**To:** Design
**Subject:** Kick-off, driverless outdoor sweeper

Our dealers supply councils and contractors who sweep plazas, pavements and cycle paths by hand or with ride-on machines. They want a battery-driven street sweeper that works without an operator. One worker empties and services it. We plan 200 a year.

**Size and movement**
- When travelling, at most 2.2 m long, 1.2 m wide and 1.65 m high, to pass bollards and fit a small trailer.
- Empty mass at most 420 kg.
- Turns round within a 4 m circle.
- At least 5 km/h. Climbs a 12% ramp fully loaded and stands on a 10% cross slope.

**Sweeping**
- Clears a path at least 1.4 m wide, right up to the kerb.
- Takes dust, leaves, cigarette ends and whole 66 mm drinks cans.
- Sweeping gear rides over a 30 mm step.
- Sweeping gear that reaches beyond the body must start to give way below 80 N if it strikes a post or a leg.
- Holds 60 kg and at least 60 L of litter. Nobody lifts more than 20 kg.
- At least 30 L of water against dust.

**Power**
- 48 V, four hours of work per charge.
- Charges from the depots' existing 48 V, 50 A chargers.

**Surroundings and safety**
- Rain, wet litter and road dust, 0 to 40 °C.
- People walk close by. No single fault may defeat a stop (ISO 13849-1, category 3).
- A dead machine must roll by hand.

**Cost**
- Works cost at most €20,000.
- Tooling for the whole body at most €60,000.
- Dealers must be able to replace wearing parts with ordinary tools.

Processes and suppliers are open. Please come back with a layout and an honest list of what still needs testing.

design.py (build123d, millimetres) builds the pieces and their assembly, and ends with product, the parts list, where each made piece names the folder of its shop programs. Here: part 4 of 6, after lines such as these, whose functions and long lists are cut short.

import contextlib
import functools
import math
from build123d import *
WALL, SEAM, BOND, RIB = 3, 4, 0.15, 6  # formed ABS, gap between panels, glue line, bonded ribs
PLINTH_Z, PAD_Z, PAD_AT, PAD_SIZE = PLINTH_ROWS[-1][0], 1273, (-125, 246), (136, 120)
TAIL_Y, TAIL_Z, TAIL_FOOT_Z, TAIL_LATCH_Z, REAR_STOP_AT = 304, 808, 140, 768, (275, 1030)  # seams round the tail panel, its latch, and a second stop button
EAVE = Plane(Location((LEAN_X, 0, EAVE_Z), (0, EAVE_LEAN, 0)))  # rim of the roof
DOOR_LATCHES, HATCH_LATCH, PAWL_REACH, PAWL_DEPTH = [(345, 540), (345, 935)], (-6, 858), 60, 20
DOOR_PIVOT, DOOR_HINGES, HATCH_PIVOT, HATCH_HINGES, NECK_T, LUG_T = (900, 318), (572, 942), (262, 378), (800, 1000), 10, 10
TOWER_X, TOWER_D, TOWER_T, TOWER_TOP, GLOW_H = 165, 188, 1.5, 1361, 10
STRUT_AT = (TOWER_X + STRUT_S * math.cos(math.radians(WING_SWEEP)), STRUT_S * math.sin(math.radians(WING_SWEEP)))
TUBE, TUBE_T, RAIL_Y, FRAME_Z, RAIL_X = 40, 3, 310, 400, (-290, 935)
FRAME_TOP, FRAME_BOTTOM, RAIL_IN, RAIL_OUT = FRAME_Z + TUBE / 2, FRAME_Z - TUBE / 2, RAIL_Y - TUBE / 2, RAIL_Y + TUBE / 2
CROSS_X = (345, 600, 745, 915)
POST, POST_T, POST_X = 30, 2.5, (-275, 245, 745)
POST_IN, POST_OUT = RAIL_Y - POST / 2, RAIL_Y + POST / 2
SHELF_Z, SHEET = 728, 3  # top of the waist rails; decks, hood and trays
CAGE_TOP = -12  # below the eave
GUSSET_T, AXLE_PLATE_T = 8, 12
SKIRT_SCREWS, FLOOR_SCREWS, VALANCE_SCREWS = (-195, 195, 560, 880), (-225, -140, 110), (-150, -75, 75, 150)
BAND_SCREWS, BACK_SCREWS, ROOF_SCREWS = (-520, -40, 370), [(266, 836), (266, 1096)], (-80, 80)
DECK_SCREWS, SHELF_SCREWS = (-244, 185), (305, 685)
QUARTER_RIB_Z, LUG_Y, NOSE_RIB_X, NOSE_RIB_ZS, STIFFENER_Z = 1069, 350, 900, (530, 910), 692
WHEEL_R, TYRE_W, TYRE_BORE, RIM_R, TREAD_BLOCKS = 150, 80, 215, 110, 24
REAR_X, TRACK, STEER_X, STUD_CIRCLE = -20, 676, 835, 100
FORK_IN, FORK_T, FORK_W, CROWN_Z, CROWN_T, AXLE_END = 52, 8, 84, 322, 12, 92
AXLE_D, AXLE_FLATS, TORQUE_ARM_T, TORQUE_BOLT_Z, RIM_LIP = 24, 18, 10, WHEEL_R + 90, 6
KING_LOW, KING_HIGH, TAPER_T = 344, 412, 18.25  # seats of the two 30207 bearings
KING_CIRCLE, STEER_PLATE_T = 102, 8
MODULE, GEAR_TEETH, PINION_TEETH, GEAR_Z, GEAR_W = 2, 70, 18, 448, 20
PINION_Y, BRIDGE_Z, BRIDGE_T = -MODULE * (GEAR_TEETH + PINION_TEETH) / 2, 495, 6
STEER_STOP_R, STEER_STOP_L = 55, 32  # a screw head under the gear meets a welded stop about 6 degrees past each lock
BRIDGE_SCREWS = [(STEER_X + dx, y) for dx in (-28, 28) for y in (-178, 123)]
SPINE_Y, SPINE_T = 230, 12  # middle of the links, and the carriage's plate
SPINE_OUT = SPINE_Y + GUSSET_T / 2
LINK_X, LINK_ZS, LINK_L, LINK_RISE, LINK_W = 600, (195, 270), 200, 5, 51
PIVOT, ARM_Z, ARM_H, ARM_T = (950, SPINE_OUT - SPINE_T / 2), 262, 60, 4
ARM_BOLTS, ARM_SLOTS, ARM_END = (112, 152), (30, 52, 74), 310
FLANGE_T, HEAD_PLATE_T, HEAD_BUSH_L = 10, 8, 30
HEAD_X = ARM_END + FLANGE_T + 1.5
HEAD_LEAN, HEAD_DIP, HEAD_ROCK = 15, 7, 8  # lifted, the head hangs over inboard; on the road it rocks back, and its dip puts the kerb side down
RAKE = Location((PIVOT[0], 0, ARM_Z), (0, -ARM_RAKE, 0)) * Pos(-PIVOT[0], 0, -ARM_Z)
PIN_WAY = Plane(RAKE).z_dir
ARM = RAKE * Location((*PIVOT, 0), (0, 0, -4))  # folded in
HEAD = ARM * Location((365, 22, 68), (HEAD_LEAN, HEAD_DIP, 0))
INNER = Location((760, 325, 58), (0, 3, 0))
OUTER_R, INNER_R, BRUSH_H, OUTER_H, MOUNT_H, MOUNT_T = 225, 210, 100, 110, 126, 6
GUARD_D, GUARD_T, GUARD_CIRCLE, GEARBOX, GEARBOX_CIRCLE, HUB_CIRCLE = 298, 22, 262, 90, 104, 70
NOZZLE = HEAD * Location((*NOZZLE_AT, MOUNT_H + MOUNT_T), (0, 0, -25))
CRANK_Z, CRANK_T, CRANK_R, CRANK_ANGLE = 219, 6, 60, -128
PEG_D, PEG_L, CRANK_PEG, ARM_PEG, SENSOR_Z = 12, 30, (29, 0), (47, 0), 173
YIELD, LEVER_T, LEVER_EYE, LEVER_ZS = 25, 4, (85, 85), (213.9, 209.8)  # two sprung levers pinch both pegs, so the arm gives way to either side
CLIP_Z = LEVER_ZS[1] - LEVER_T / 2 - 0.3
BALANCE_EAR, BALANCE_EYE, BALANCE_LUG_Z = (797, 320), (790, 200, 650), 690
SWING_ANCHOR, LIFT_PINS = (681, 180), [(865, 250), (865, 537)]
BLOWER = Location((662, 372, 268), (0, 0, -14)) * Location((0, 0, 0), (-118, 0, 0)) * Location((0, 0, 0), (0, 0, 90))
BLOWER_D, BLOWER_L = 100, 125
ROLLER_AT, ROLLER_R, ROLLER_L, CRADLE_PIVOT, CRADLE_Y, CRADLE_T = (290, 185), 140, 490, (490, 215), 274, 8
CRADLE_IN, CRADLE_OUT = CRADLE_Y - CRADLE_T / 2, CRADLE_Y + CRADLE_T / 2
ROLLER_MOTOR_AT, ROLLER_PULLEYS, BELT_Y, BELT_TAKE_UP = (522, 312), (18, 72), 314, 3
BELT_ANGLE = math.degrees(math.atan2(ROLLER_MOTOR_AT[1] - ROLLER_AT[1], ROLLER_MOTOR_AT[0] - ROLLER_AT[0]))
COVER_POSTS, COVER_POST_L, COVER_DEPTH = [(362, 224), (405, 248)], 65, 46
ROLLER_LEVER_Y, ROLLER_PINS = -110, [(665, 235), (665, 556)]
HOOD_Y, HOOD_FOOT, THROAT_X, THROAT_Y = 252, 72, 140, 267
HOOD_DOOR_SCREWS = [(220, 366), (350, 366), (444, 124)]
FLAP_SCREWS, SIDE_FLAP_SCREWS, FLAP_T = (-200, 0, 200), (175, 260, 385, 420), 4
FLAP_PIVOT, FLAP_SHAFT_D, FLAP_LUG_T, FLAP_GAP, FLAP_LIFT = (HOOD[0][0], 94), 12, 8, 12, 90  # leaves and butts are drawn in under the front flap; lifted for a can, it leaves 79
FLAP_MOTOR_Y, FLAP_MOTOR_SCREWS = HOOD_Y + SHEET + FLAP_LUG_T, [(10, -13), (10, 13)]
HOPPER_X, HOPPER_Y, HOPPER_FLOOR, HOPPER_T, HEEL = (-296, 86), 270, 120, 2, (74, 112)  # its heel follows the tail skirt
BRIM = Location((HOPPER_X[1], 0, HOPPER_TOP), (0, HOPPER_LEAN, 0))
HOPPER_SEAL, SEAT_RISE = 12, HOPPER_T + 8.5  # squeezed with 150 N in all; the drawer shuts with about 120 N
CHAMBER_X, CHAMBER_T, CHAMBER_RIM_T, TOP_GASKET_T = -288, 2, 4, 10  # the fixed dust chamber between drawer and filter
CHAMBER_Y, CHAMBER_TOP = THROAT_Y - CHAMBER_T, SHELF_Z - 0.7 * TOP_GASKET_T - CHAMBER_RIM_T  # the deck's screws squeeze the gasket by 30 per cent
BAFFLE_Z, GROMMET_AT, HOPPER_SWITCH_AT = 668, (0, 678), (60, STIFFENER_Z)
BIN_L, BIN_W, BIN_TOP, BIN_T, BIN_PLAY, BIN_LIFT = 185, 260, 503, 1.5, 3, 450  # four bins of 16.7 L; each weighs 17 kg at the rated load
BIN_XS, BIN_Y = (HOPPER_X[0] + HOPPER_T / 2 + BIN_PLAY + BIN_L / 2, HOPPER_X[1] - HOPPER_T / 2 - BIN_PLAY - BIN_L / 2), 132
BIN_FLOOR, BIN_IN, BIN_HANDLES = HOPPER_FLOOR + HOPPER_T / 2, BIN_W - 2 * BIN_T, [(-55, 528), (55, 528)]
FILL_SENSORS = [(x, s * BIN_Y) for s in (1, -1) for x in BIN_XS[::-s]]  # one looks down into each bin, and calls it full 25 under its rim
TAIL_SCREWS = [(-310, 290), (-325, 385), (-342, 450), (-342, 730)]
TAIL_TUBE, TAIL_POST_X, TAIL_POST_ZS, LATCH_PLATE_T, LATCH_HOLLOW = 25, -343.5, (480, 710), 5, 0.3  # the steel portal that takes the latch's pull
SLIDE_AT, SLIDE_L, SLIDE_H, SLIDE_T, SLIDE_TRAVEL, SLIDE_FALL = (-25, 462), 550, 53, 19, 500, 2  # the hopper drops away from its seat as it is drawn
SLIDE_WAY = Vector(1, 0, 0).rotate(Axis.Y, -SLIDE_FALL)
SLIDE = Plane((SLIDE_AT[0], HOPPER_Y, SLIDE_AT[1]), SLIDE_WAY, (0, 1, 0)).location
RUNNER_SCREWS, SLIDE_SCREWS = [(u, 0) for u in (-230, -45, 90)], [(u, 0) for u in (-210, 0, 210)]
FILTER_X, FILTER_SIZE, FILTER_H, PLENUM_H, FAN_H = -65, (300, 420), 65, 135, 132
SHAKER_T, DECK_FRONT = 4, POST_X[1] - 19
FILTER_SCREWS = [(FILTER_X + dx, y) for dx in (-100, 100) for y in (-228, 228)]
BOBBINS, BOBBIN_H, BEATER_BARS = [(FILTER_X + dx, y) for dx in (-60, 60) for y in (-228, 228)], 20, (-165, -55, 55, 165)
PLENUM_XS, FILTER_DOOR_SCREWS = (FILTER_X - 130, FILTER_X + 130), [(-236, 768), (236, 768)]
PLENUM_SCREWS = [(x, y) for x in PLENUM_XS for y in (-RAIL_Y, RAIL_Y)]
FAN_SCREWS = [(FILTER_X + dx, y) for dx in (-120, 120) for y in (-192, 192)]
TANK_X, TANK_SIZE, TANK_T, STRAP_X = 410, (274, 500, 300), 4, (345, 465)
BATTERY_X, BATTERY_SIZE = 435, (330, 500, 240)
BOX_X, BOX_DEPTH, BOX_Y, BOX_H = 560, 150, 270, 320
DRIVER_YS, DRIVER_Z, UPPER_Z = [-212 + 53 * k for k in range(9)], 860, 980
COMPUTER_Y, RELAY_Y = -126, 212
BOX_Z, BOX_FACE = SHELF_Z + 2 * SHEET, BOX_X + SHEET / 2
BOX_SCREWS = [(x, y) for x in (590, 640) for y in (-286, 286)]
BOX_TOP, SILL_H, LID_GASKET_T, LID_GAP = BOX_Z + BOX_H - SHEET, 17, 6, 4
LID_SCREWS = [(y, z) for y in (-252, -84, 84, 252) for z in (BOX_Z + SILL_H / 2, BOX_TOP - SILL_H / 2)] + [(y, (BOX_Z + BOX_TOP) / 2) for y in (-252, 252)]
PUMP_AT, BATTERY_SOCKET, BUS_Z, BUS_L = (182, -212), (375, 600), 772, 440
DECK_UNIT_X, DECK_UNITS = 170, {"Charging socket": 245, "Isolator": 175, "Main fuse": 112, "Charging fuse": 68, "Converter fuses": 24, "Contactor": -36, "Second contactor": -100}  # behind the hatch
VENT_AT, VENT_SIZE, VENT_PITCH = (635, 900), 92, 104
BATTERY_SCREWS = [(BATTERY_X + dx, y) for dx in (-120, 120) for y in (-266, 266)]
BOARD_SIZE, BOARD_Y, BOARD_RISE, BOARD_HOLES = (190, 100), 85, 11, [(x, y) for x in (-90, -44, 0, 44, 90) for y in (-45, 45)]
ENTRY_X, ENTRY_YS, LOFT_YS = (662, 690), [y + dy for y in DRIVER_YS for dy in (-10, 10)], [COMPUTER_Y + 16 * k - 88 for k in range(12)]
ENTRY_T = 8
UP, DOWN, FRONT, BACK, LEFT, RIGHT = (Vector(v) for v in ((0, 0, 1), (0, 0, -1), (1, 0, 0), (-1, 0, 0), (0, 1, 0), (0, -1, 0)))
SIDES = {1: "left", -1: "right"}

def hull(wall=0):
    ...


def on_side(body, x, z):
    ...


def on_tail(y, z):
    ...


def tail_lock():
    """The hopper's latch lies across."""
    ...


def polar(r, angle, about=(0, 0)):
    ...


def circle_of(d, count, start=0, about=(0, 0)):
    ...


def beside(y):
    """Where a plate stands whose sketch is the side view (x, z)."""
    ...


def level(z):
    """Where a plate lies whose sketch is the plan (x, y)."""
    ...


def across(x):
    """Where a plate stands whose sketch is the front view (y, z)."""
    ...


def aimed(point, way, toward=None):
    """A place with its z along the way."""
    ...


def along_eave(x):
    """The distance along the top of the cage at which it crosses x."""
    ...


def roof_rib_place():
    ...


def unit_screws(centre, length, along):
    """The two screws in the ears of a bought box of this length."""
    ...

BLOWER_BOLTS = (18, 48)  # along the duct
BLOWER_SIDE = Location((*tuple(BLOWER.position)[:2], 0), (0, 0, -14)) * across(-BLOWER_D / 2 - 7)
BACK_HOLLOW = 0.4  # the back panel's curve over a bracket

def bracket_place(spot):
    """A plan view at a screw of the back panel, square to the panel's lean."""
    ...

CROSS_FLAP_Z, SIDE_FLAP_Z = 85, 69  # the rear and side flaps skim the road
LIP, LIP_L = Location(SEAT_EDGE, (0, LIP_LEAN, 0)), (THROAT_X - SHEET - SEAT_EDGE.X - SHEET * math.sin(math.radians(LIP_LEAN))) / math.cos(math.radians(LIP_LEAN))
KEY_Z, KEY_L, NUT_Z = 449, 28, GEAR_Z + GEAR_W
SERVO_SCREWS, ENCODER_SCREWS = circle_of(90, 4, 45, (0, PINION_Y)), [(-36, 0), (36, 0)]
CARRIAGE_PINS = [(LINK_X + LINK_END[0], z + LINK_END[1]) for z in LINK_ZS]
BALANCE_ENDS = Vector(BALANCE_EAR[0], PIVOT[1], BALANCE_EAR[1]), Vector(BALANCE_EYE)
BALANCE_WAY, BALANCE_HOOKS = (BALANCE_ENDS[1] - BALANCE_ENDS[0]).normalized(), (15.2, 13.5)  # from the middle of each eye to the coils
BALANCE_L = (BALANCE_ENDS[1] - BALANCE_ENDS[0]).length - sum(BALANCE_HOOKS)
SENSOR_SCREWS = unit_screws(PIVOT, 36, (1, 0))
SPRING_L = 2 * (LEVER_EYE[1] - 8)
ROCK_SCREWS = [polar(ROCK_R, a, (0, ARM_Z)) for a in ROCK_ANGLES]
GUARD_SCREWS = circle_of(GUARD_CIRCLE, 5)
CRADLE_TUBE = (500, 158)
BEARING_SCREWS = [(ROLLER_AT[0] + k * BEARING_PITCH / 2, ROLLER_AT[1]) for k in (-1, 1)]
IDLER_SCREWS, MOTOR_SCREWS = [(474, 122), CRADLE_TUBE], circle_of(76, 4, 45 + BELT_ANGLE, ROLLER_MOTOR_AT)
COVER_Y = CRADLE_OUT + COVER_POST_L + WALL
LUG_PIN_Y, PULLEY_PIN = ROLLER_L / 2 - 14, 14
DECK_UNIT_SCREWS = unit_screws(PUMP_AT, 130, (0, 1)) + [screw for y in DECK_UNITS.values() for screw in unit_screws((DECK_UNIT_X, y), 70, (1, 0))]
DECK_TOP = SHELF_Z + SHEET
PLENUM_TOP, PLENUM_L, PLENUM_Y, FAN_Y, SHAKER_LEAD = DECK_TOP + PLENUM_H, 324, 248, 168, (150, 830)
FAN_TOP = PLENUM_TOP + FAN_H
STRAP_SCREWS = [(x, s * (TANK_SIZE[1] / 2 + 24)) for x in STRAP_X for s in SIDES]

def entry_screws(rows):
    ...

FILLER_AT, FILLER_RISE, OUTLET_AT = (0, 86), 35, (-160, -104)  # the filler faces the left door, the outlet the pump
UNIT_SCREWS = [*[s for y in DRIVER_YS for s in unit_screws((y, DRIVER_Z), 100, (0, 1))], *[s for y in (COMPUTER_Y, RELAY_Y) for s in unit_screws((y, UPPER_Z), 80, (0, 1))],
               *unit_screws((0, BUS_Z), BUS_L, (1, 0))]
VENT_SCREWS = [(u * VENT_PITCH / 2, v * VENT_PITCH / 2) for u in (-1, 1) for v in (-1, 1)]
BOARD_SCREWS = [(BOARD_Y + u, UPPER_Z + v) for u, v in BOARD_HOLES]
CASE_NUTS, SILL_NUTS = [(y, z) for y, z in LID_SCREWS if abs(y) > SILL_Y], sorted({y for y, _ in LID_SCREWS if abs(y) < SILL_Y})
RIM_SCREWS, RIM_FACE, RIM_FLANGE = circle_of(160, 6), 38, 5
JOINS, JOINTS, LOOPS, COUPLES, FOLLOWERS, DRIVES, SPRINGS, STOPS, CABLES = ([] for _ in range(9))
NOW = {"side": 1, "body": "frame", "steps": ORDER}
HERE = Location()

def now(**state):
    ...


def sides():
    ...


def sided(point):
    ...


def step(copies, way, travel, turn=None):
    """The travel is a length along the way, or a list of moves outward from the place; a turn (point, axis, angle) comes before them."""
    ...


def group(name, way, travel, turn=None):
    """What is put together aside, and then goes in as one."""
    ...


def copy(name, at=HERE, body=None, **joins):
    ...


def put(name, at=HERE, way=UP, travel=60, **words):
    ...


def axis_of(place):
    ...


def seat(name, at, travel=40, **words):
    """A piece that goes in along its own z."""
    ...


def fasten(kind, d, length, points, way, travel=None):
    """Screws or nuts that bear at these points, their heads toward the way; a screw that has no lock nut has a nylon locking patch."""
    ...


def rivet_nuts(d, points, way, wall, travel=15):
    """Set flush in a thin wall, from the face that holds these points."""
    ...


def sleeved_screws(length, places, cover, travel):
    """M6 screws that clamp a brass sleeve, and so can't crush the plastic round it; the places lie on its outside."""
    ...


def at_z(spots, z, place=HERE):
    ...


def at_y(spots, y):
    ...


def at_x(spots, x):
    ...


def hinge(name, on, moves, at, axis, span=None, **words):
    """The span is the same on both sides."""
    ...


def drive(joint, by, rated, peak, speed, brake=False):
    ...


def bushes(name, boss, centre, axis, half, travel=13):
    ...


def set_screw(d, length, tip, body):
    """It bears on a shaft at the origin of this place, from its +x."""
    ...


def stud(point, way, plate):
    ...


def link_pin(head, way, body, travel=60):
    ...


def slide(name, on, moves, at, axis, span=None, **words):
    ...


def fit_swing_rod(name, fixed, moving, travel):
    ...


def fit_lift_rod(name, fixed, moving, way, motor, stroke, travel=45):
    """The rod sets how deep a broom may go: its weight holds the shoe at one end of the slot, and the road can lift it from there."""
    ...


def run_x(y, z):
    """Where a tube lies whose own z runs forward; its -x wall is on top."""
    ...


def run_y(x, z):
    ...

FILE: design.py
def weld_frame():
    """MIG-welded in a jig, tapped, then powder-coated as one; the rivet nuts come last."""
    rails = [put("Side rail", run_x(RAIL_Y, FRAME_Z)) for _ in sides()]
    cross = [put("Front tube" if x == CROSS_X[3] else "Cross tube", run_y(x, FRAME_Z), weld=rails) for x in CROSS_X]
    deck = put("Battery deck", level(FRAME_TOP + SHEET / 2), weld=cross[:2])
    plate = put("Steering plate", level(FRAME_TOP + STEER_PLATE_T / 2), weld=cross[2:])
    for _ in sides():
        put("Steering stop", beside(STEER_STOP_R), weld=plate)
    cheeks = [put("Hood side", beside(HOOD_Y + SHEET / 2), DOWN, weld=cross[0]) for _ in sides()]
    hood = put("Hood", HERE, DOWN, 300, weld=cheeks)
    throat = put("Throat plate", across(THROAT_X - SHEET / 2), BACK, weld=[hood, *cheeks, *rails])
    walls = [put("Chamber side", beside(CHAMBER_Y + CHAMBER_T / 2), BACK, weld=throat) for _ in sides()]
    land = put("Chamber seat", BRIM * level(SEAT_RISE + SHEET / 2), -SLIDE_WAY, weld=walls)
    put("Throat lip", LIP * level(SHEET / 2), UP, 300, weld=[throat, land, *walls])
    back = put("Chamber back", across(CHAMBER_X - CHAMBER_T / 2), UP, 200, weld=[land, *walls])
    put("Hopper baffle", HERE, UP, 120, weld=[back, *walls])
    put("Chamber rim", level(CHAMBER_TOP + CHAMBER_RIM_T / 2), weld=[throat, back, *walls])
    stud((ROLLER_PINS[1][0], ROLLER_LEVER_Y - GUSSET_T / 2, ROLLER_PINS[1][1]), RIGHT, put("Roller gusset", beside(ROLLER_LEVER_Y), weld=plate))
    found, tops, waists, brackets, fronts = {}, [], [], [], []
    for word, rail, cheek in zip(sides(), rails, cheeks):
        found[word, "flap lug"] = put("Flap lug", Pos(FLAP_PIVOT[0], FLAP_MOTOR_Y - FLAP_LUG_T / 2, FLAP_PIVOT[1]), LEFT, weld=cheek)
        seat("Stub axle", aimed((REAR_X, RAIL_IN, WHEEL_R), LEFT), weld=put("Axle plate", beside(RAIL_IN - AXLE_PLATE_T / 2), DOWN, weld=rail))
        put("Roller hanger", beside(RAIL_IN - 4), DOWN, weld=rail)
        put("Blower bracket", BLOWER_SIDE, DOWN, weld=rail)
        hanger = put("Link hanger", Pos(LINK_X, SPINE_Y), DOWN, weld=cross[1])
        found[word, "bosses"] = [seat("Pin boss", aimed((LINK_X, SPINE_Y, z), RIGHT), weld=hanger) for z in LINK_ZS]
        stud((LIFT_PINS[1][0], SPINE_OUT, LIFT_PINS[1][1]), LEFT, put("Lift gusset", beside(SPINE_Y), weld=cross[3]))
        posts = [put(name, Pos(x, RAIL_Y), weld=rail) for name, x in zip(("Rear post", "Middle post", "Front post"), POST_X)]
        waists.append([put(name, run_x(RAIL_Y, SHELF_Z - POST / 2), LEFT, weld=posts[bay:bay + 2]) for bay, name in enumerate(("Rear waist rail", "Front waist rail"))])
        brackets.append([put(name, bracket_place(spot), RIGHT, weld=posts[0]) for name, spot in zip(("Lower back bracket", "Upper back bracket"), BACK_SCREWS)])
        tops.append(put("Top rail", EAVE.location * run_x(RAIL_Y, CAGE_TOP - POST / 2), weld=posts))
        put("Slide plate", beside((HOPPER_Y + SLIDE_T + POST_IN) / 2), RIGHT, 20, weld=posts[:2])
        fronts.append(posts[2])
        put("Balance lug", level(BALANCE_LUG_Z), RIGHT, weld=posts[2])
        for z in DOOR_HINGES:
            put("Door lug", level(z - (NECK_T + LUG_T) / 2), FRONT, weld=posts[2])
        for name, (_, z) in zip(("Lower keeper", "Upper keeper"), DOOR_LATCHES):
            put(name, level(z), LEFT, weld=posts[1])
        for x, upright in zip(POST_X[:2], posts):
            put("Rib lug", Pos(x, 0) * level(QUARTER_RIB_Z - RIB / 2 - 3), LEFT, weld=upright)
        for z in HATCH_HINGES * (word == "left"):
            put("Hatch lug", Pos(POST_X[1], 0) * level(z - (NECK_T + LUG_T) / 2), LEFT, weld=posts[1])
    bows = [put("Top tube", EAVE.location * run_y(along_eave(x), CAGE_TOP - POST / 2), weld=tops) for x in (STRUT_AT[0], TOWER_X)]
    put("Top tube", run_y(THROAT_X + POST / 2, SHELF_Z - POST / 2), weld=[throat, *[rear for rear, _ in waists]])
    brow = put("Front top tube", EAVE.location * aimed((along_eave(POST_X[2]), 0, CAGE_TOP - POST / 2), LEFT, FRONT), weld=tops)
    put("Mast plate", Pos(TOWER_X, 0) * level(PLINTH_Z - WALL - 3), weld=put("Mast", Pos(TOWER_X, 0), weld=bows[1]))
    for _ in sides():
        put("Strut seat", Pos(STRUT_AT) * level(PAD_Z - WALL - 3), weld=put("Strut post", Pos(STRUT_AT), weld=bows[0]))
    for _, rail, waist, top, cheek, pair, front in zip(sides(), rails, waists, tops, cheeks, brackets, fronts):
        rivet_nuts(5, [(x, RAIL_Y, FRAME_BOTTOM) for x in SKIRT_SCREWS], DOWN, rail)
        rivet_nuts(5, [(x, RAIL_OUT, FRAME_Z) for x in FLOOR_SCREWS], LEFT, rail)
        rivet_nuts(5, [(POST_X[2], POST_OUT, z) for z in NOSE_RIB_ZS], LEFT, front)
        for tube, xs in zip(waist, (DECK_SCREWS + PLENUM_XS, SHELF_SCREWS)):
            rivet_nuts(5, [(x, RAIL_Y, SHELF_Z) for x in xs], UP, tube)
        rivet_nuts(5, at_z([(u, RAIL_Y) for u in BAND_SCREWS], CAGE_TOP, EAVE.location), EAVE.z_dir, top)
        rivet_nuts(5, at_y(HOOD_DOOR_SCREWS, HOOD_Y + SHEET), LEFT, cheek)
        for bracket, spot in zip(pair, BACK_SCREWS):
            rivet_nuts(6, at_z([(0, 0)], -WALL - BACK_HOLLOW, on_tail(*spot)), axis_of(on_tail(*spot)), bracket)
    rivet_nuts(5, [(CROSS_X[3], y, FRAME_BOTTOM) for y in VALANCE_SCREWS], DOWN, cross[3])
    rivet_nuts(5, roof_screws(RIB / 2), EAVE.x_dir, brow)
    rivet_nuts(6, at_z(BATTERY_SCREWS, FRAME_TOP + SHEET), UP, deck)
    return found


def roof_screws(back):
    """On a face of the roof's rib."""
    return [(roof_rib_place() * Pos(y, back, CAGE_TOP - POST / 2)).position for y in ROOF_SCREWS]


def fit_wheels():
    for word in sides():
        name, axle = f"rear wheel {word}", aimed((REAR_X, RAIL_IN, WHEEL_R), LEFT)
        stub_axle = f"Stub axle-{1 + (word == 'right')}"
        with now(body=name):
            with group(f"rear hub {word}", LEFT, 100):
                hub = put("Rear hub", axle)
                for z, way in ((14, RIGHT), (59, LEFT)):
                    step([copy("Wheel bearing inner", axle * Pos(0, 0, z), "frame", press=stub_axle), copy("Wheel bearing outer", axle * Pos(0, 0, z), press=hub)], way, 30)
            NOW["steps"].append({"put": [copy("Circlip 25", axle * Pos(0, 0, 74.05), "frame")], "in_place": "opened"})
            with group(name, LEFT, 100):
                middle = axle * Pos(0, 0, TRACK / 2 - RAIL_IN)
                seat("Tyre", middle, 90, glue=put("Rear rim", middle))
            fasten("Screw", 10, 20, at_z(circle_of(STUD_CIRCLE, 4, 45), 5, middle), LEFT)
        hinge(name, "frame", name, axle.position, LEFT)
    king, wheel = Pos(STEER_X, 0), aimed((STEER_X, 0, WHEEL_R), LEFT)
    low, high = king * Location((0, 0, KING_LOW + TAPER_T), (180, 0, 0)), king * Pos(0, 0, KING_HIGH)
    housing = put("Kingpin housing", king, DOWN, 100)
    fasten("Screw", 8, 20, at_z(circle_of(KING_CIRCLE, 4, 45), FRAME_TOP - 10, king), DOWN)
    step([copy("Kingpin outer ring", low, press=housing), copy("Kingpin inner ring", low, "fork", press="Kingpin-1")], DOWN, 50)
    put("Kingpin seal", king * Pos(0, 0, 333), DOWN, 20, press=housing)
    with now(body="fork"):
        with group("fork", DOWN, 220):
            crown = put("Fork crown", king * level(CROWN_Z - CROWN_T / 2))
            for _ in sides():
                put("Fork leg", king * beside(FORK_IN + FORK_T / 2), DOWN, weld=crown)
            kingpin = put("Kingpin", king, weld=crown)
        step([copy("Kingpin outer ring", high, "frame", press=housing), copy("Kingpin inner ring", high, press=kingpin)], UP, 120)
        put("Gear key", king, FRONT, [FRONT * 8, UP * 100], press=kingpin)
        put("Gear seal", king * Location((0, 0, FRAME_TOP + 22), (180, 0, 0)), UP, 120, body="frame", press=housing)  # the housing is packed with grease between its two seals
        with group("steering gear", UP, 100):
            gear = put("Steering gear", king)
            fasten("Screw", 10, 20, at_z([(STEER_STOP_R, 0)], GEAR_Z, king), DOWN)
        put("Kingpin nut", king * Pos(0, 0, NUT_Z))
        with group("front wheel", DOWN, 160):
            motor = [copy("Hub motor axle", wheel), copy("Hub motor shell", wheel, "front wheel")]
            step(motor, LEFT, 0)
            with now(body="front wheel"):
                with group("front rim", RIGHT, 160):  # away from the motor's cable
                    seat("Tyre", wheel, 90, glue=put("Front rim", wheel))
                fasten("Button screw", 6, 12, at_z(RIM_SCREWS, -RIM_FACE - RIM_FLANGE, wheel), RIGHT)
        for _ in sides():
            face = FORK_IN + FORK_T + TORQUE_ARM_T
            put("Torque arm", king * beside(face - TORQUE_ARM_T / 2), LEFT)
            fasten("Screw", 10, 20, [(STEER_X, face, TORQUE_BOLT_Z)], LEFT)
            seat("Axle nut", aimed((STEER_X, face, WHEEL_R), LEFT))
    release = [motor[0], put("Brake lever", wheel, RIGHT, 50, body="brake release")]
    top, meshed = king * Pos(0, 0, BRIDGE_Z), Location((0, PINION_Y), 180 / PINION_TEETH)
    put("Steering bridge", king, UP, 100)
    fasten("Screw", 6, 14, at_z(BRIDGE_SCREWS, FRAME_TOP + STEER_PLATE_T + BRIDGE_T), UP)
    with group("steering servo", UP, 80):
        servo = [copy("Steering servo", top * Pos(0, PINION_Y)), copy("Steering servo shaft", top * meshed, "steering pinion")]
        step(servo, UP, 0)
        pinion = put("Steering pinion", king * meshed, DOWN, 40, body="steering pinion")
        with now(body="steering pinion"):
            put("End washer", king * meshed * level(GEAR_Z - 2 - SHEET / 2), DOWN)
            fasten("Screw", 5, 12, [(STEER_X, PINION_Y, GEAR_Z - 2 - SHEET)], DOWN)
    fasten("Screw", 6, 16, at_z(SERVO_SCREWS, 10, top), UP)
    step([copy("Steering encoder", top), copy("Steering encoder hub", top, "fork")], UP, 40)
    set_screw(4, 5, top * Pos(10, 0, 28), "fork")
    fasten("Screw", 4, 8, at_z(ENCODER_SCREWS, 2, top), UP)
    hinge("steering", "frame", "fork", (STEER_X, 0, KING_HIGH), UP, [-75, 75])
    hinge("steering pinion", "frame", "steering pinion", (STEER_X, PINION_Y, BRIDGE_Z), UP)
    hinge("front wheel", "fork", "front wheel", wheel.position, LEFT)
    hinge("brake release", "fork", "brake release", (STEER_X, -AXLE_END, WHEEL_R), LEFT, [0, 90], holds_by=release)  # its cam rests past centre at both ends
    COUPLES.append({"follows": "steering pinion", "drive": "steering", "ratio": -GEAR_TEETH / PINION_TEETH, "between": [pinion, gear]})
    drive("steering", servo, 100, 200, 45)
    drive("front wheel", motor, 130, 260, 660, True)  # climbs 15 per cent loaded; the computer holds turns to 0.1 g


def fit_roller_bearing(y):
    face = aimed((ROLLER_AT[0], y, ROLLER_AT[1]), LEFT)
    step([copy("Roller bearing housing", face), copy("Roller bearing ring", face, "roller")], LEFT, 70)
    fasten("Screw", 8, 16, at_y(BEARING_SCREWS, y + 8), LEFT)
    set_screw(4, 5, face * Pos(9.975, 0, 20), "roller")


def fit_rear_flap():
    wall = THROAT_X - SHEET
    for name, out in (("Cross flap", FLAP_T / 2), ("Cross flap strip", FLAP_T + 1)):
        put(name, Pos(0, 0, CROSS_FLAP_Z) * across(wall - out), BACK, 20)
    fasten("Button screw", 5, 16, [(THROAT_X, y, CROSS_FLAP_Z) for y in FLAP_SCREWS], FRONT)
    fasten("Nut", 5, None, [(wall - FLAP_T - 2, y, CROSS_FLAP_Z) for y in FLAP_SCREWS], BACK)


def fit_front_flap(frame):
    """The computer lifts it when the cameras see a can, a bottle or a heap of leaves."""
    x, z = FLAP_PIVOT
    face, back = aimed((x, FLAP_MOTOR_Y, z), LEFT), x - FLAP_SHAFT_D / 2
    for word in sides():
        seat("Bush 12", face, 13, press=frame[word, "flap lug"])
    with now(body="front flap"):
        put("Flap shaft", aimed((x, 0, z), LEFT), RIGHT, 600)
        for name, out in (("Front flap", FLAP_T / 2), ("Cross flap strip", FLAP_T + 1)):
            put(name, Pos(0, 0, z) * across(back - out), BACK, 20)
        fasten("Button screw", 5, 16, [(back - FLAP_T - 2, y, z) for y in FLAP_SCREWS], BACK)
    motor = [copy("Flap motor", face), copy("Flap motor hub", face, "front flap")]
    step(motor, LEFT, 50)
    fasten("Screw", 4, 30, at_z(FLAP_MOTOR_SCREWS, 25, face), LEFT)
    set_screw(4, 5, face * Pos(FLAP_SHAFT_D / 2 - 0.02, 0, 29.5), "front flap")
    hinge("front flap", "frame", "front flap", (x, 0, z), RIGHT, [0, FLAP_LIFT])
    drive("front flap", motor, 1.5, 3, 120, True)


def fit_roller(frame):
    """A worn roller slides off its shaft to the right, once skirt, idler plate and hood door are unscrewed."""
    x, z = ROLLER_AT
    shaft_at, plug_at = aimed((x, 0, z), LEFT), aimed((x, ROLLER_L / 2, z), LEFT)
    motor_at = aimed((ROLLER_MOTOR_AT[0], CRADLE_IN, ROLLER_MOTOR_AT[1]), LEFT, Vector(1, 0, math.tan(math.radians(BELT_ANGLE))))
    fit_hood_door("left")
    with now(body="cradle"):
        with group("cradle", DOWN, [FRONT * 8.5, DOWN * 170, FRONT * 6, DOWN * 240]):
            tube = put("Cradle tube", aimed((CRADLE_TUBE[0], 0, CRADLE_TUBE[1]), LEFT))
            stud((ROLLER_PINS[0][0], ROLLER_LEVER_Y - GUSSET_T / 2, ROLLER_PINS[0][1]), RIGHT, put("Cradle lever", beside(ROLLER_LEVER_Y), RIGHT, 200, weld=tube))
            pivot = (CRADLE_PIVOT[0], RAIL_IN - 8 - 22, CRADLE_PIVOT[1])
            bosses = [seat("Pin boss", aimed(pivot, LEFT), weld=put("Motor arm" if word == "left" else "Cradle arm", beside(CRADLE_Y), LEFT, weld=tube)) for word in sides()]
            for _, boss in zip(sides(), bosses):
                bushes("Bush 12", boss, pivot, LEFT, 20)
            motor = [copy("Roller motor", motor_at), copy("Roller motor shaft", motor_at, "roller motor")]
            step(motor, RIGHT, 70)
            fasten("Button screw", 6, 16, at_y(MOTOR_SCREWS, CRADLE_OUT), LEFT)
        for _ in sides():
            link_pin((CRADLE_PIVOT[0], RAIL_IN, CRADLE_PIVOT[1]), LEFT, "frame")
        with now(body="frame"):
            fit_rear_flap()
            fit_front_flap(frame)
        with now(body="roller"):
            with group("roller shaft", RIGHT, 700):
                shaft = put("Roller shaft", shaft_at)
                seat("Roller plug", plug_at, 130)
                seat("Spring pin 6", aimed((x, LUG_PIN_Y, z), BACK), 100, press=shaft)
        fit_roller_bearing(CRADLE_OUT)
        high, low = motor_at * Pos(0, 0, BELT_Y - CRADLE_IN), shaft_at * Pos(0, 0, BELT_Y)
        small, large = seat("Motor pulley", high, body="roller motor"), seat("Roller pulley", low, body="roller")
        set_screw(5, 6, high * Pos(7.5, 0, -16), "roller motor")
        seat("Pulley pin", aimed((x, BELT_Y + PULLEY_PIN, z), BACK), 60, body="roller", press=[shaft, large])
        belt = copy("Roller belt", beside(BELT_Y))
        NOW["steps"].append({"put": [belt], "in_place": "wound"})  # an endless belt, slipped over the pulleys with the motor slid back
        step([copy("Cover post", aimed(spot, LEFT)) for spot in at_y(COVER_POSTS, CRADLE_OUT)], LEFT, 80)
        sleeved_screws(16, [aimed(spot, LEFT) for spot in at_y(COVER_POSTS, COVER_Y)], put("Belt cover", HERE, LEFT, 80), 25)
        put("Roller brush", shaft_at, RIGHT, 700, body="roller")
        with now(side=-1):
            seat("Idler plug", plug_at, 110, body="roller")
            fit_hood_door("right")
            put("Idler plate", beside(CRADLE_OUT + CRADLE_T / 2), LEFT)
            fasten("Screw", 8, 16, at_y(IDLER_SCREWS, CRADLE_OUT + CRADLE_T), LEFT)
            fit_roller_bearing(CRADLE_OUT + CRADLE_T)
    feet = at_y(ROLLER_PINS, ROLLER_LEVER_Y - GUSSET_T / 2)
    fit_lift_rod("roller lift", ("frame", feet[1]), ("cradle", feet[0]), RIGHT, FRONT, [-73, 0])  # a new roller touches at -40; the rest follows 40 mm of wear
    hinge("cradle", "frame", "cradle", (CRADLE_PIVOT[0], 0, CRADLE_PIVOT[1]), LEFT)
    hinge("roller", "cradle", "roller", shaft_at.position, LEFT)
    hinge("roller motor", "cradle", "roller motor", motor_at.position, LEFT)
    COUPLES.append({"follows": "roller motor", "drive": "roller", "between": [small, large], "belt": belt})
    drive("roller", motor, 7, 15, 4500)


def fit_hood_door(word):
    inside, outside = HOOD_Y + SHEET, HOOD_Y + 2 * SHEET
    with now(body="frame"):
        with group(f"hood door {word}", LEFT, 100):
            put("Hood door", beside(inside + SHEET / 2))
            for name, out in (("Side flap", FLAP_T / 2), ("Side flap strip", FLAP_T + 1)):
                put(name, Pos(0, outside + out, SIDE_FLAP_Z), LEFT, 20)
            fasten("Button screw", 5, 16, [(u, outside + FLAP_T + 2, SIDE_FLAP_Z) for u in SIDE_FLAP_SCREWS], LEFT)
            fasten("Nut", 5, None, [(u, inside, SIDE_FLAP_Z) for u in SIDE_FLAP_SCREWS], RIGHT)
        fasten("Button screw", 5, 14, at_y(HOOD_DOOR_SCREWS, outside), LEFT)


def fit_brush_drive(name, place, carrier):
    top = place * Pos(0, 0, MOUNT_H + MOUNT_T)
    motor = [copy("Brush motor", top), copy("Brush motor shaft", top, name)]
    step(motor, axis_of(place), 45)
    fasten("Screw", 6, 70, at_z(circle_of(GEARBOX_CIRCLE, 4, 45), 62, top), axis_of(place))
    with now(body=name):
        put("Brush hub", place * Pos(0, 0, BRUSH_H), -axis_of(place), 35)
        put("End washer", place * level(BRUSH_H - 6 - SHEET / 2), -axis_of(place), 20)
        fasten("Screw", 5, 16, at_z([(0, 0)], BRUSH_H - 6 - SHEET, place), -axis_of(place))
    hinge(name, carrier, name, top.position, -axis_of(place))
    drive(name, motor, 9, 18, 720)


def hang_brush(name, kind, place):
    with now(body=name):
        put(kind, place, -axis_of(place), 20)
        fasten("Screw", 6, 16, at_z(circle_of(HUB_CIRCLE, 3, 60), BRUSH_H - 8, place), -axis_of(place))


def fit_head(word, flange):
    head, ahead, pin = f"head {word}", Plane(ARM).x_dir, ARM * aimed((HEAD_X, 0, ARM_Z), FRONT)
    with now(body=head):
        with group(head, ahead, 60):
            plate = put("Head plate", ARM * across(HEAD_X + HEAD_PLATE_T / 2))
            put("Head pin", pin, -ahead, weld=plate)
            put("Head disc", HEAD * level(MOUNT_H + MOUNT_T / 2), DOWN, weld=plate)
            fit_brush_drive(f"outer brush {word}", HEAD, head)
            guard = put("Guard ring", HEAD * Pos(0, 0, MOUNT_H), -axis_of(HEAD), 30)
            NOW["steps"].append({"put": [copy("Guard edge", HEAD * Pos(0, 0, MOUNT_H - GUARD_T / 2), press=guard)], "in_place": "wound"})
            fasten("Button screw", 5, 35, at_z(GUARD_SCREWS, MOUNT_H + MOUNT_T, HEAD), axis_of(HEAD))
            fasten("Nut", 5, None, at_z(GUARD_SCREWS, MOUNT_H - GUARD_T, HEAD), -axis_of(HEAD))
            seat("Spray nozzle", NOZZLE, 15)
            hang_brush(f"outer brush {word}", "Outer brush", HEAD)
        screws = [copy("Hinge screw", ARM * aimed(spot, BACK)) for spot in at_x(ROCK_SCREWS, HEAD_X)]
        step(screws, -ahead, 30)
    hinge(head, f"arm {word}", head, pin.position, -ahead, [0, HEAD_ROCK], holds_by="load")
    STOPS.extend({"joint": head, "at": at, "between": [screws[0], flange]} for at in (0, HEAD_ROCK))

def fit_arm(word, crank_pin):
    """The push rod turns the crank; the levers keep the arm's peg in line with the crank's, and a knock from either side spreads them."""
    crank, arm, levers = f"crank {word}", f"arm {word}", (f"outer lever {word}", f"inner lever {word}")
    under, ahead, outboard = ARM_Z - ARM_H / 2, Plane(ARM).x_dir, Plane(ARM).y_dir
    with now(body=arm):
        with group(f"arm root {word}", ahead, 140):
            channel = put("Arm channel", ARM * level(ARM_Z))
            put("Pin collar", ARM * Location((0, 0, under), -90), -PIN_WAY, weld=channel)
            arm_peg = put("Peg", ARM * Pos(*ARM_PEG, under + ARM_T - PEG_L), -PIN_WAY, weld=channel)
            with now(body=crank), group(crank, -PIN_WAY, 60):
                plate = put("Swing crank", ARM * level(CRANK_Z))
                stud(crank_pin, PIN_WAY, plate)
                crank_peg = put("Peg", ARM * Pos(*CRANK_PEG, CRANK_Z + CRANK_T / 2 - PEG_L), -PIN_WAY, weld=plate)
        for name, k, z in zip(levers, SIDES, LEVER_ZS):
            lever = put("Yield lever", ARM * Location((0, 0, z), (-90 * k, 0, 0)), outboard * k, 50, body=name)
            hinge(name, crank, name, (ARM * Pos(0, 0, z)).position, PIN_WAY * k, [0, YIELD])
            STOPS.append({"joint": name, "at": 0, "between": [lever, crank_peg]})
            FOLLOWERS.append({"joint": name, "between": [lever, arm_peg, crank_peg], "toward": -1})
        with group(f"swing pin {word}", PIN_WAY, 95):
            pin = put("Swing pin", ARM * Pos(0, 0, ARM_Z + ARM_H / 2))
            put("Sensor magnet", ARM * Pos(0, 0, CLIP_Z - 5), -PIN_WAY, 10, glue=pin)
        fasten("Set screw", 5, 6, at_z([(0, 15.98)], under - 5.5, ARM), outboard)
        NOW["steps"].append({"put": [copy("Circlip 20", ARM * Pos(0, 0, CLIP_Z - 1.25))], "in_place": "opened"})
        with group(f"outer arm {word}", ahead, 120):
            tube = put("Arm tube", ARM * aimed((0, 0, ARM_Z), FRONT, UP))
            for x in ARM_BOLTS:
                seat("Bolt sleeve", ARM * aimed((x, 0, ARM_Z), LEFT), 50, weld=tube)
            flange, bore = put("Arm flange", ARM * across(ARM_END + FLANGE_T / 2), ahead, weld=tube), ARM * aimed((ARM_END + FLANGE_T, 0, ARM_Z), FRONT)
            seat("Head bush", bore, press=seat("Head sleeve", bore, weld=flange))
            fit_head(word, flange)
        fasten("Screw", 8, 55, at_z([(x, -24) for x in ARM_BOLTS], ARM_Z, ARM), -outboard)
        fasten("Nut", 8, None, at_z([(x, 20) for x in ARM_BOLTS], ARM_Z, ARM), outboard)
    ends = at_z([(LEVER_EYE[0], k * SPRING_L / 2) for k in SIDES], sum(LEVER_ZS) / 2, ARM)
    spring = put("Yield spring", aimed(ends[0], -outboard, PIN_WAY), -PIN_WAY, 30, body=levers[0])
    SPRINGS.append({"copy": spring, "from": [levers[0], sided(ends[0])], "to": [levers[1], sided(ends[1])]})
    STOPS.extend({"joint": f"yield {word}", "at": k * YIELD, "between": [arm_peg, plate]} for k in SIDES)


def fit_balance_spring(carriage):
    x, y, _ = BALANCE_EYE
    with group(f"eye bolt of {carriage}", DOWN, 50):
        put("Eye bolt", Pos(BALANCE_EYE))
        step([copy("Nut M8", aimed((x, y, BALANCE_LUG_Z - LUG_T / 2), DOWN))], UP, 50)
    fasten("Nut", 8, None, [(x, y, BALANCE_LUG_Z + LUG_T / 2)], UP, 35)
    low = BALANCE_ENDS[0] + BALANCE_WAY * BALANCE_HOOKS[0]
    spring = put("Balance spring", aimed(low, BALANCE_WAY), UP, [RIGHT * 45, UP * 400])
    SPRINGS.append({"copy": spring, "from": ["frame", sided(low + BALANCE_WAY * BALANCE_L)], "to": [carriage, sided(low)]})


def fit_brush_side(word, frame):
    carriage, crank, arm = f"carriage {word}", f"crank {word}", f"arm {word}"
    for boss, z in zip(frame[word, "bosses"], LINK_ZS):
        bushes("Bush 12", boss, (LINK_X, SPINE_Y, z), LEFT, 20)
    links = (f"lower link {word}", f"upper link {word}")
    anchor, crank_pin = ((place * Pos(*spot, CRANK_Z + CRANK_T / 2)).position for place, spot in ((RAKE, SWING_ANCHOR), (ARM, polar(CRANK_R, CRANK_ANGLE))))
    feet = at_y(LIFT_PINS, SPINE_OUT)
    with now(body=carriage), group(carriage, FRONT, 500):
        spine = put("Carriage spine", beside(SPINE_OUT - SPINE_T / 2))
        bosses = [seat("Pin boss", aimed((x, SPINE_Y, z), LEFT), weld=spine) for x, z in CARRIAGE_PINS]
        sleeve = put("Pivot sleeve", RAKE * Pos(*PIVOT, ARM_Z), FRONT, weld=spine)
        stud(feet[0], LEFT, spine)
        stud(anchor, PIN_WAY, put("Anchor plate", RAKE * level(CRANK_Z), RIGHT, weld=spine))
        put("Sensor plate", RAKE * level(SENSOR_Z), RIGHT, weld=spine)
        put("Inner brush mount", INNER * level(MOUNT_H + MOUNT_T / 2), LEFT, weld=spine)
        for boss, (x, z) in zip(bosses, CARRIAGE_PINS):
            bushes("Bush 12", boss, (x, SPINE_Y, z), LEFT, 20)
        bushes("Bush 20", sleeve, (*PIVOT, ARM_Z), PIN_WAY, 24, 18)
        for link, z, (x, end) in zip(links, LINK_ZS, CARRIAGE_PINS):
            put("Lift link", Location((LINK_X, SPINE_Y, z), (0, -LINK_RISE, 0)), BACK, 50, body=link)
            link_pin((x, SPINE_Y + LINK_W / 2, end), LEFT, link)
        put("Angle sensor", RAKE * Pos(*PIVOT, SENSOR_Z + 3), Plane(RAKE).x_dir, 90)
        fasten("Button screw", 4, 8, at_z(SENSOR_SCREWS, SENSOR_Z + 6, RAKE), PIN_WAY)
        fit_brush_drive(f"inner brush {word}", INNER, carriage)
        fit_arm(word, crank_pin)
        swinger = fit_swing_rod(f"swing {word}", (carriage, anchor), (crank, crank_pin), [PIN_WAY * 24, RIGHT * 120])
    for link, z, travel in zip(links, LINK_ZS, (260, [LEFT * 62, DOWN * 70, LEFT * 250])):
        link_pin((LINK_X, SPINE_Y + LINK_W / 2, z), LEFT, link, travel)
    fit_lift_rod(f"lift {word}", ("frame", feet[1]), (carriage, feet[0]), LEFT, BACK, [-12, 86], [LEFT * 20.5, BACK * 31, RIGHT * 25, UP * 1000])
    fit_balance_spring(carriage)
    blower = [copy("Blower", BLOWER), copy("Blower rotor", BLOWER, f"blower {word}")]
    step(blower, axis_of(BLOWER), 150)
    fasten("Screw", 6, 12, [(BLOWER * Pos(0, BLOWER_D / 2 + 10, z)).position for z in BLOWER_BOLTS], Plane(BLOWER).y_dir)
    hinge(f"upper link {word}", "frame", f"upper link {word}", (LINK_X, SPINE_Y, LINK_ZS[1]), LEFT)
    hinge(f"lower link {word}", "frame", f"lower link {word}", (LINK_X, SPINE_Y, LINK_ZS[0]), LEFT)
    low, high = at_y(CARRIAGE_PINS, SPINE_Y)
    hinge(carriage, f"upper link {word}", carriage, high, LEFT)
    LOOPS.append({"between": [f"lower link {word}", carriage], "at": sided(low), "axis": sided(LEFT)})
    hinge(f"swing {word}", carriage, crank, (ARM * Pos(0, 0, CRANK_Z)).position, PIN_WAY, [0, 90])
    hinge(f"yield {word}", crank, arm, (*PIVOT, ARM_Z), PIN_WAY, [-YIELD, YIELD], after={f"swing {word}": 45})  # folded, it pushes the other arm aside
    hinge(f"blower {word}", "frame", f"blower {word}", BLOWER.position, axis_of(BLOWER))
    drive(f"swing {word}", swinger, 40, 45, 16, True)
    drive(f"blower {word}", blower, 0.2, 0.3, 72000)


def fit_unit(name, place, length, travel=80, screw=10):
    """A bought box with two ears."""
    unit = seat(name, place, travel)
    fasten("Screw", 4, screw, at_z(unit_screws((0, 0), length, (1, 0)), 2, place), axis_of(place))
    return unit


def fit_battery():
    """It slides in through the left door."""
    floor = FRAME_TOP + SHEET
    put("Battery", Pos(BATTERY_X, 0, floor), LEFT, [FRONT * 32, LEFT * 750])
    for _ in sides():
        fasten("Screw", 6, 14, at_z([spot for spot in BATTERY_SCREWS if spot[1] > 0], floor + 3), UP, [UP * 30, LEFT * 250])


def fill_sensor(spot):
    return aimed((*spot, BAFFLE_Z - CHAMBER_T / 2), DOWN)


HOPPER_SWITCH = aimed((CHAMBER_X - CHAMBER_T, *HOPPER_SWITCH_AT), BACK)  # it sees the tail stiffener


def fit_inside():
    for spot in FILL_SENSORS:
        mount("Side sonar", fill_sensor(spot), 30, CHAMBER_T - WALL)
    mount("Hopper switch", HOPPER_SWITCH, 30, CHAMBER_T - WALL)
    seat("Chamber grommet", aimed((THROAT_X, *GROMMET_AT), FRONT), glue="Throat plate-1")
    with group("filter deck", UP, [UP * 25, LEFT * 750], ((DECK_FRONT, 0, SHELF_Z), LEFT, 35)):  # tilted, it passes between the posts
        deck = put("Filter deck", level(SHELF_Z + SHEET / 2))
        rivet_nuts(5, at_z(FILTER_SCREWS, DECK_TOP), UP, deck)
        rivet_nuts(4, at_z(DECK_UNIT_SCREWS, DECK_TOP), UP, deck)
        put("Top gasket", level(SHELF_Z - TOP_GASKET_T / 2), DOWN, 20, glue=deck)
    fasten("Screw", 5, 14, [(x, s * RAIL_Y, DECK_TOP) for x in DECK_SCREWS for s in SIDES], UP)
    clamp, slot = DECK_TOP + FILTER_H + SHAKER_T, FILTER_X - PLENUM_L / 2 - SHEET
    step([copy("Filter post", Pos(*spot, DECK_TOP)) for spot in FILTER_SCREWS], UP, 20)
    put("Shaker frame", level(clamp - SHAKER_T / 2))
    fasten("Screw", 5, 12, at_z(FILTER_SCREWS, clamp), UP)
    step([copy("Rubber bobbin", Pos(*spot, clamp)) for spot in BOBBINS], UP, 20)
    put("Beater", Pos(0, 0, clamp - SHAKER_T))
    fasten("Screw", 4, 8, at_z(BOBBINS, clamp + BOBBIN_H + SHAKER_T), UP)
    fit_unit("Filter shaker", Pos(FILTER_X, 0, clamp), 70, screw=6)
    with group("plenum", UP, 140):
        plenum = put("Plenum")
        ends = [put(name, across(FILTER_X + way.X * (PLENUM_L + SHEET) / 2), way, weld=plenum) for name, way in (("Plenum end", BACK), ("Plenum front", FRONT))]
        rivet_nuts(5, at_z(FAN_SCREWS, PLENUM_TOP), UP, plenum)
        seat("Chamber grommet", aimed((FILTER_X + PLENUM_L / 2 + SHEET, *SHAKER_LEAD), FRONT), glue=ends[1])
    fasten("Screw", 5, 16, at_z(PLENUM_SCREWS, DECK_TOP + SHEET), UP)
    rivet_nuts(5, at_x(FILTER_DOOR_SCREWS, slot), BACK, ends[0])
    put("Panel filter", Pos(FILTER_X, 0, DECK_TOP), BACK, 480)  # with the hopper drawn, it slides out from under the shaker frame, without tools
    with group("filter door", BACK, 150):
        put("Filter pad", across(slot + 3.5), FRONT, glue=put("Filter door", across(slot - SHEET / 2)))
    step([copy("Thumb screw", aimed(spot, BACK)) for spot in at_x(FILTER_DOOR_SCREWS, slot - SHEET)], BACK, 25)
    hub = Pos(FILTER_X, 0, FAN_TOP - SHEET)
    with group("fan", UP, 60):
        put("Fan box end", across(FILTER_X + 160 + SHEET / 2), FRONT, weld=put("Fan box"))
        fan = [copy("Fan motor", hub), copy("Fan impeller", hub, "fan")]
        step(fan, DOWN, 140)
        fasten("Screw", 5, 10, at_z(circle_of(70, 4, 45), SHEET, hub), UP)
    fasten("Screw", 5, 14, at_z(FAN_SCREWS, PLENUM_TOP + SHEET), UP)
    hinge("fan", "frame", "fan", hub.position, UP)
    drive("fan", fan, 1, 1.5, 19500)
    fit_unit("Water pump", aimed((*PUMP_AT, DECK_TOP), UP, LEFT), 130)
    for name, y in DECK_UNITS.items():
        fit_unit(name, Pos(DECK_UNIT_X, y, DECK_TOP), 70)
    with group("shelf", UP, [UP * 40, RIGHT * 700]):
        shelf = put("Shelf")
        for k in (-1, 1):
            put("Tank stop", Pos(0, 70, DECK_TOP) * across(TANK_X + k * (TANK_SIZE[0] + SHEET + 1) / 2), weld=shelf)
        rivet_nuts(5, at_z(STRAP_SCREWS + BOX_SCREWS, DECK_TOP), UP, shelf)
    fasten("Screw", 5, 14, [(x, s * RAIL_Y, DECK_TOP) for x in SHELF_SCREWS for s in SIDES], UP)
    middle = Pos(TANK_X, 0, DECK_TOP + TANK_SIZE[2] / 2)
    with group("tank", LEFT, [UP * 42, FRONT * 30, LEFT * 700]):
        tank = put("Water tank", middle)  # its fittings are spin-welded
        seat("Filler cap", middle * aimed((FILLER_AT[0], TANK_SIZE[1] / 2, FILLER_AT[1]), LEFT, UP), weld=tank)
        outlet = seat("Tank outlet", middle * aimed((-TANK_SIZE[0] / 2, *OUTLET_AT), BACK), weld=tank)
        NOW["steps"].append({"put": [copy("Pick-up tube", middle * aimed((-TANK_SIZE[0] / 2, *OUTLET_AT), FRONT, DOWN), press=outlet)], "in_place": "wound"})  # soft, and fed in through the outlet
    for x in STRAP_X:
        put("Tank strap", Pos(x, 0), UP, 500)
    fasten("Screw", 5, 12, at_z(STRAP_SCREWS, DECK_TOP + 2), UP)
    upright = lambda y, z: aimed((BOX_FACE, y, z), FRONT, UP)
    with group("electronics", UP, 500):
        case = put("Electronics case")
        base, top = put("Case floor", level(BOX_Z - SHEET / 2), DOWN, weld=case), put("Case top", level(BOX_Z + BOX_H - SHEET / 2), UP, weld=case)
        flange = BOX_X + BOX_DEPTH + SHEET / 2
        for z in (BOX_Z + SILL_H / 2, BOX_TOP - SILL_H / 2):
            sill = put("Case sill", Pos(0, 0, z) * across(BOX_X + BOX_DEPTH), FRONT, weld=[case, base if z < DRIVER_Z else top])
            rivet_nuts(4, [(flange, y, z) for y in SILL_NUTS], FRONT, sill)
        rivet_nuts(4, at_x(UNIT_SCREWS, BOX_FACE) + at_x(CASE_NUTS, flange), FRONT, case, 170)
        step([copy("Board standoff", upright(*spot) * Pos(0, 0, -SHEET), press=case) for spot in BOARD_SCREWS], BACK, 20)
        for name, rows, wall, z, way in (("Floor entry", ENTRY_X, base, BOX_Z - SHEET, DOWN), ("Top entry", ENTRY_X[:1], top, BOX_Z + BOX_H, UP)):
            rivet_nuts(4, at_z(entry_screws(rows), z), way, wall)
            put(name, level(z + way.Z * ENTRY_T / 2), way)
            fasten("Screw", 4, 16, at_z(entry_screws(rows), z + way.Z * ENTRY_T), way)
        for _, name in zip(sides(), ("Case vent", "Case fan")):  # 55 m3/h take 170 W away with a rise of 10 K
            wall = aimed((VENT_AT[0], BOX_Y + SHEET / 2, VENT_AT[1]), LEFT, UP)
            rivet_nuts(4, at_z(VENT_SCREWS, 0, wall), LEFT, case)
            seat(name, wall)
            fasten("Button screw", 4, 14, at_z(VENT_SCREWS, 6, wall), LEFT)
        for name, y in zip(DRIVERS, DRIVER_YS):
            fit_unit(name, upright(y, DRIVER_Z), 100, 160)
        fit_unit("Computer", upright(COMPUTER_Y, UPPER_Z), 80, 160)
        fit_unit("Safety relay", upright(RELAY_Y, UPPER_Z), 80, 160)
        fit_unit("Busbar", aimed((BOX_FACE, 0, BUS_Z), FRONT, LEFT), BUS_L, 160)
        seat("Controller board", aimed((BOX_FACE + BOARD_RISE, BOARD_Y, UPPER_Z), FRONT, LEFT))
        fasten("Screw", 3, 6, at_x(BOARD_SCREWS, BOX_FACE + BOARD_RISE + 1.6), FRONT)
    fasten("Screw", 5, 14, at_z(BOX_SCREWS, BOX_Z), UP)
    with group("case lid", FRONT, 300):  # once the looms are plugged in
        lid = put("Case lid", across(flange + LID_GAP + SHEET / 2))
        put("Lid gasket", across(flange + LID_GAP - LID_GASKET_T / 2), BACK, glue=lid)
        step([copy("Lid spacer", aimed(spot, FRONT)) for spot in at_x(LID_SCREWS, flange)], BACK, 20)
    fasten("Button screw", 4, 16, at_x(LID_SCREWS, flange + LID_GAP + SHEET), FRONT)


# From the right: right brushes, 12 V, steering, traction, blowers, fan, roller, 24 V, left brushes
DRIVERS = ("Twin driver", "Converter 12 V", "Servo driver", "Traction driver", "Twin driver", "Servo driver", "Servo driver", "Converter 24 V", "Twin driver")


def fit_hopper():
    """A sealed drawer, worked by hand; its four bins are lifted out from the sides, with both hands, and emptied."""
    plate = tail_lock() * Pos(0, 0, -WALL - LATCH_HOLLOW - LATCH_PLATE_T / 2)
    with now(body="hopper"):
        with group("hopper", -SLIDE_WAY, 550):
            wrap = put("Hopper wrap")
            front = put("Hopper front", across(HOPPER_X[1]), FRONT, weld=wrap)
            cheeks = [put("Hopper side", beside(HOPPER_Y - HOPPER_T / 2), LEFT, weld=[wrap, front]) for _ in sides()]
            put("Long divider", HERE, UP, 450, weld=[wrap, front])
            put("Cross divider", across(sum(HOPPER_X) / 2), UP, 450, weld=[wrap, *cheeks])
            for _, cheek in zip(sides(), cheeks):
                put("Heel gusset", beside(BIN_Y), UP, 450, weld=[wrap, front])
                for x in BIN_XS:
                    put("Bin ramp", across(x), UP, 450, weld=cheek)
            lid = put("Hopper lid", BRIM * level(HOPPER_T / 2), weld=[wrap, front, *cheeks])
            posts = [put("Tail post", Pos(TAIL_POST_X, HOPPER_Y - HOPPER_T - TAIL_TUBE / 2), BACK, weld=cheek) for _, cheek in zip(sides(), cheeks)]
            bar = put("Tail stiffener", plate * aimed((0, STIFFENER_Z - TAIL_LATCH_Z, -(LATCH_PLATE_T + TAIL_TUBE) / 2), FRONT), BACK, weld=posts)
            put("Latch plate", plate * level(0), BACK, weld=bar)
            for _, cheek in zip(sides(), cheeks):
                rivet_nuts(4, at_y(TAIL_SCREWS, HOPPER_Y), LEFT, cheek)
            put("Hopper seal", BRIM * Pos(0, 0, HOPPER_T), glue=lid)
            for _ in sides():
                pair = [copy("Slide rail", SLIDE, "frame"), copy("Slide runner", SLIDE)]
                step(pair, LEFT, 30)
                fasten("Button screw", 6, 10, at_z(RUNNER_SCREWS, -HOPPER_T, SLIDE), RIGHT, [RIGHT * 100, BACK * 20, UP * 350])
            for word in sides():
                fit_bin(f"rear bin {word}", Pos(BIN_XS[0], BIN_Y), wrap)
                fit_bin(f"bin {word}", Location((BIN_XS[1], BIN_Y), 180), wrap)
    for _ in sides():
        fasten("Screw", 6, 12, at_z(SLIDE_SCREWS, POST_IN - HOPPER_Y, SLIDE), LEFT)
    slide("hopper", "frame", "hopper", SLIDE.position, -SLIDE_WAY, [0, SLIDE_TRAVEL], holds_by="hand", after={"hopper latch": 90})
    STOPS.extend({"joint": "hopper", "at": end, "between": pair} for end in (0, SLIDE_TRAVEL))


def fit_bin(name, place, hopper):
    with now(body=name), group(name, UP, BIN_LIFT):
        wrap = put("Bin wrap", place)
        wall = put("Bin wall", place * across((BIN_L - BIN_T) / 2), weld=wrap)
        cheeks = [put("Bin side", beside(way.Y * (BIN_W - BIN_T) / 2) * place, way, weld=[wrap, wall]) for way in (LEFT, RIGHT)]
        for spot in at_y(BIN_HANDLES, 0):
            put("Bin handle", place * aimed(spot, LEFT), weld=cheeks)
    slide(name, "hopper", name, place.position + UP * BIN_TOP, UP, [0, BIN_LIFT], comes_out=True, lifts_off=True, after={"hopper latch": 90, "hopper": SLIDE_TRAVEL})
    STOPS.append({"joint": name, "at": 0, "between": [wrap, hopper]})


def mount(name, place, travel=50, hollow=0.15, nut_path=None):
    """A stem through a panel, with its nut behind; hollow is the panel's curve under the nut."""
    unit = seat(name, place, travel)
    seat("Panel nut", place * Location((0, 0, -WALL - hollow), (180, 0, 0)), nut_path or travel)
    return unit


def fit_stop_button(place, hollow):
    seat("Stop collar", place)
    mount("Stop button", place, hollow=hollow)


def fit_pawl(pawl, door, place, latch, path):
    """It goes in unlatched, and is then turned shut."""
    unit = [latch, copy("Latch pawl", place * Rot(0, 0, -90), pawl)]
    step(unit[1:], -axis_of(place), path, (place.position, axis_of(place), 90))
    hinge(pawl, door, pawl, place.position, axis_of(place), [0, 90], holds_by=unit)  # the folded handle locks it


def fit_necks(name, necks, heights, pivot, latches, span):
    with now(body=name):
        fitted = [put(neck, level(z), LEFT, 200) for neck, z in zip(necks, heights)]
    step([copy("Hinge screw", Pos(*pivot, z - NECK_T / 2)) for z in heights], UP, 25)
    hinge(name, "frame", name, (*pivot, heights[0]), DOWN, [0, span], holds_by="hand", after={f"{name} latch {k + 1}": 90 for k in range(len(latches))})
    return fitted


def fit_door(name, piece, necks, latches):
    """It is bonded to its hinges in place, with shims in the seams."""
    places = [on_side(hull, *spot) for spot in latches]
    with now(body=name), group(name, LEFT, 150):
        put(piece, glue=necks)
        fitted = [mount("Latch", place, 25) for place in places]
    for k, (place, latch) in enumerate(zip(places, fitted), 1):
        fit_pawl(f"{name} latch {k}", name, place, latch, [axis_of(place) * -50, UP * (1000 - place.position.Z), RIGHT * (place.position.Y - 45 - POST_IN), UP * 400])
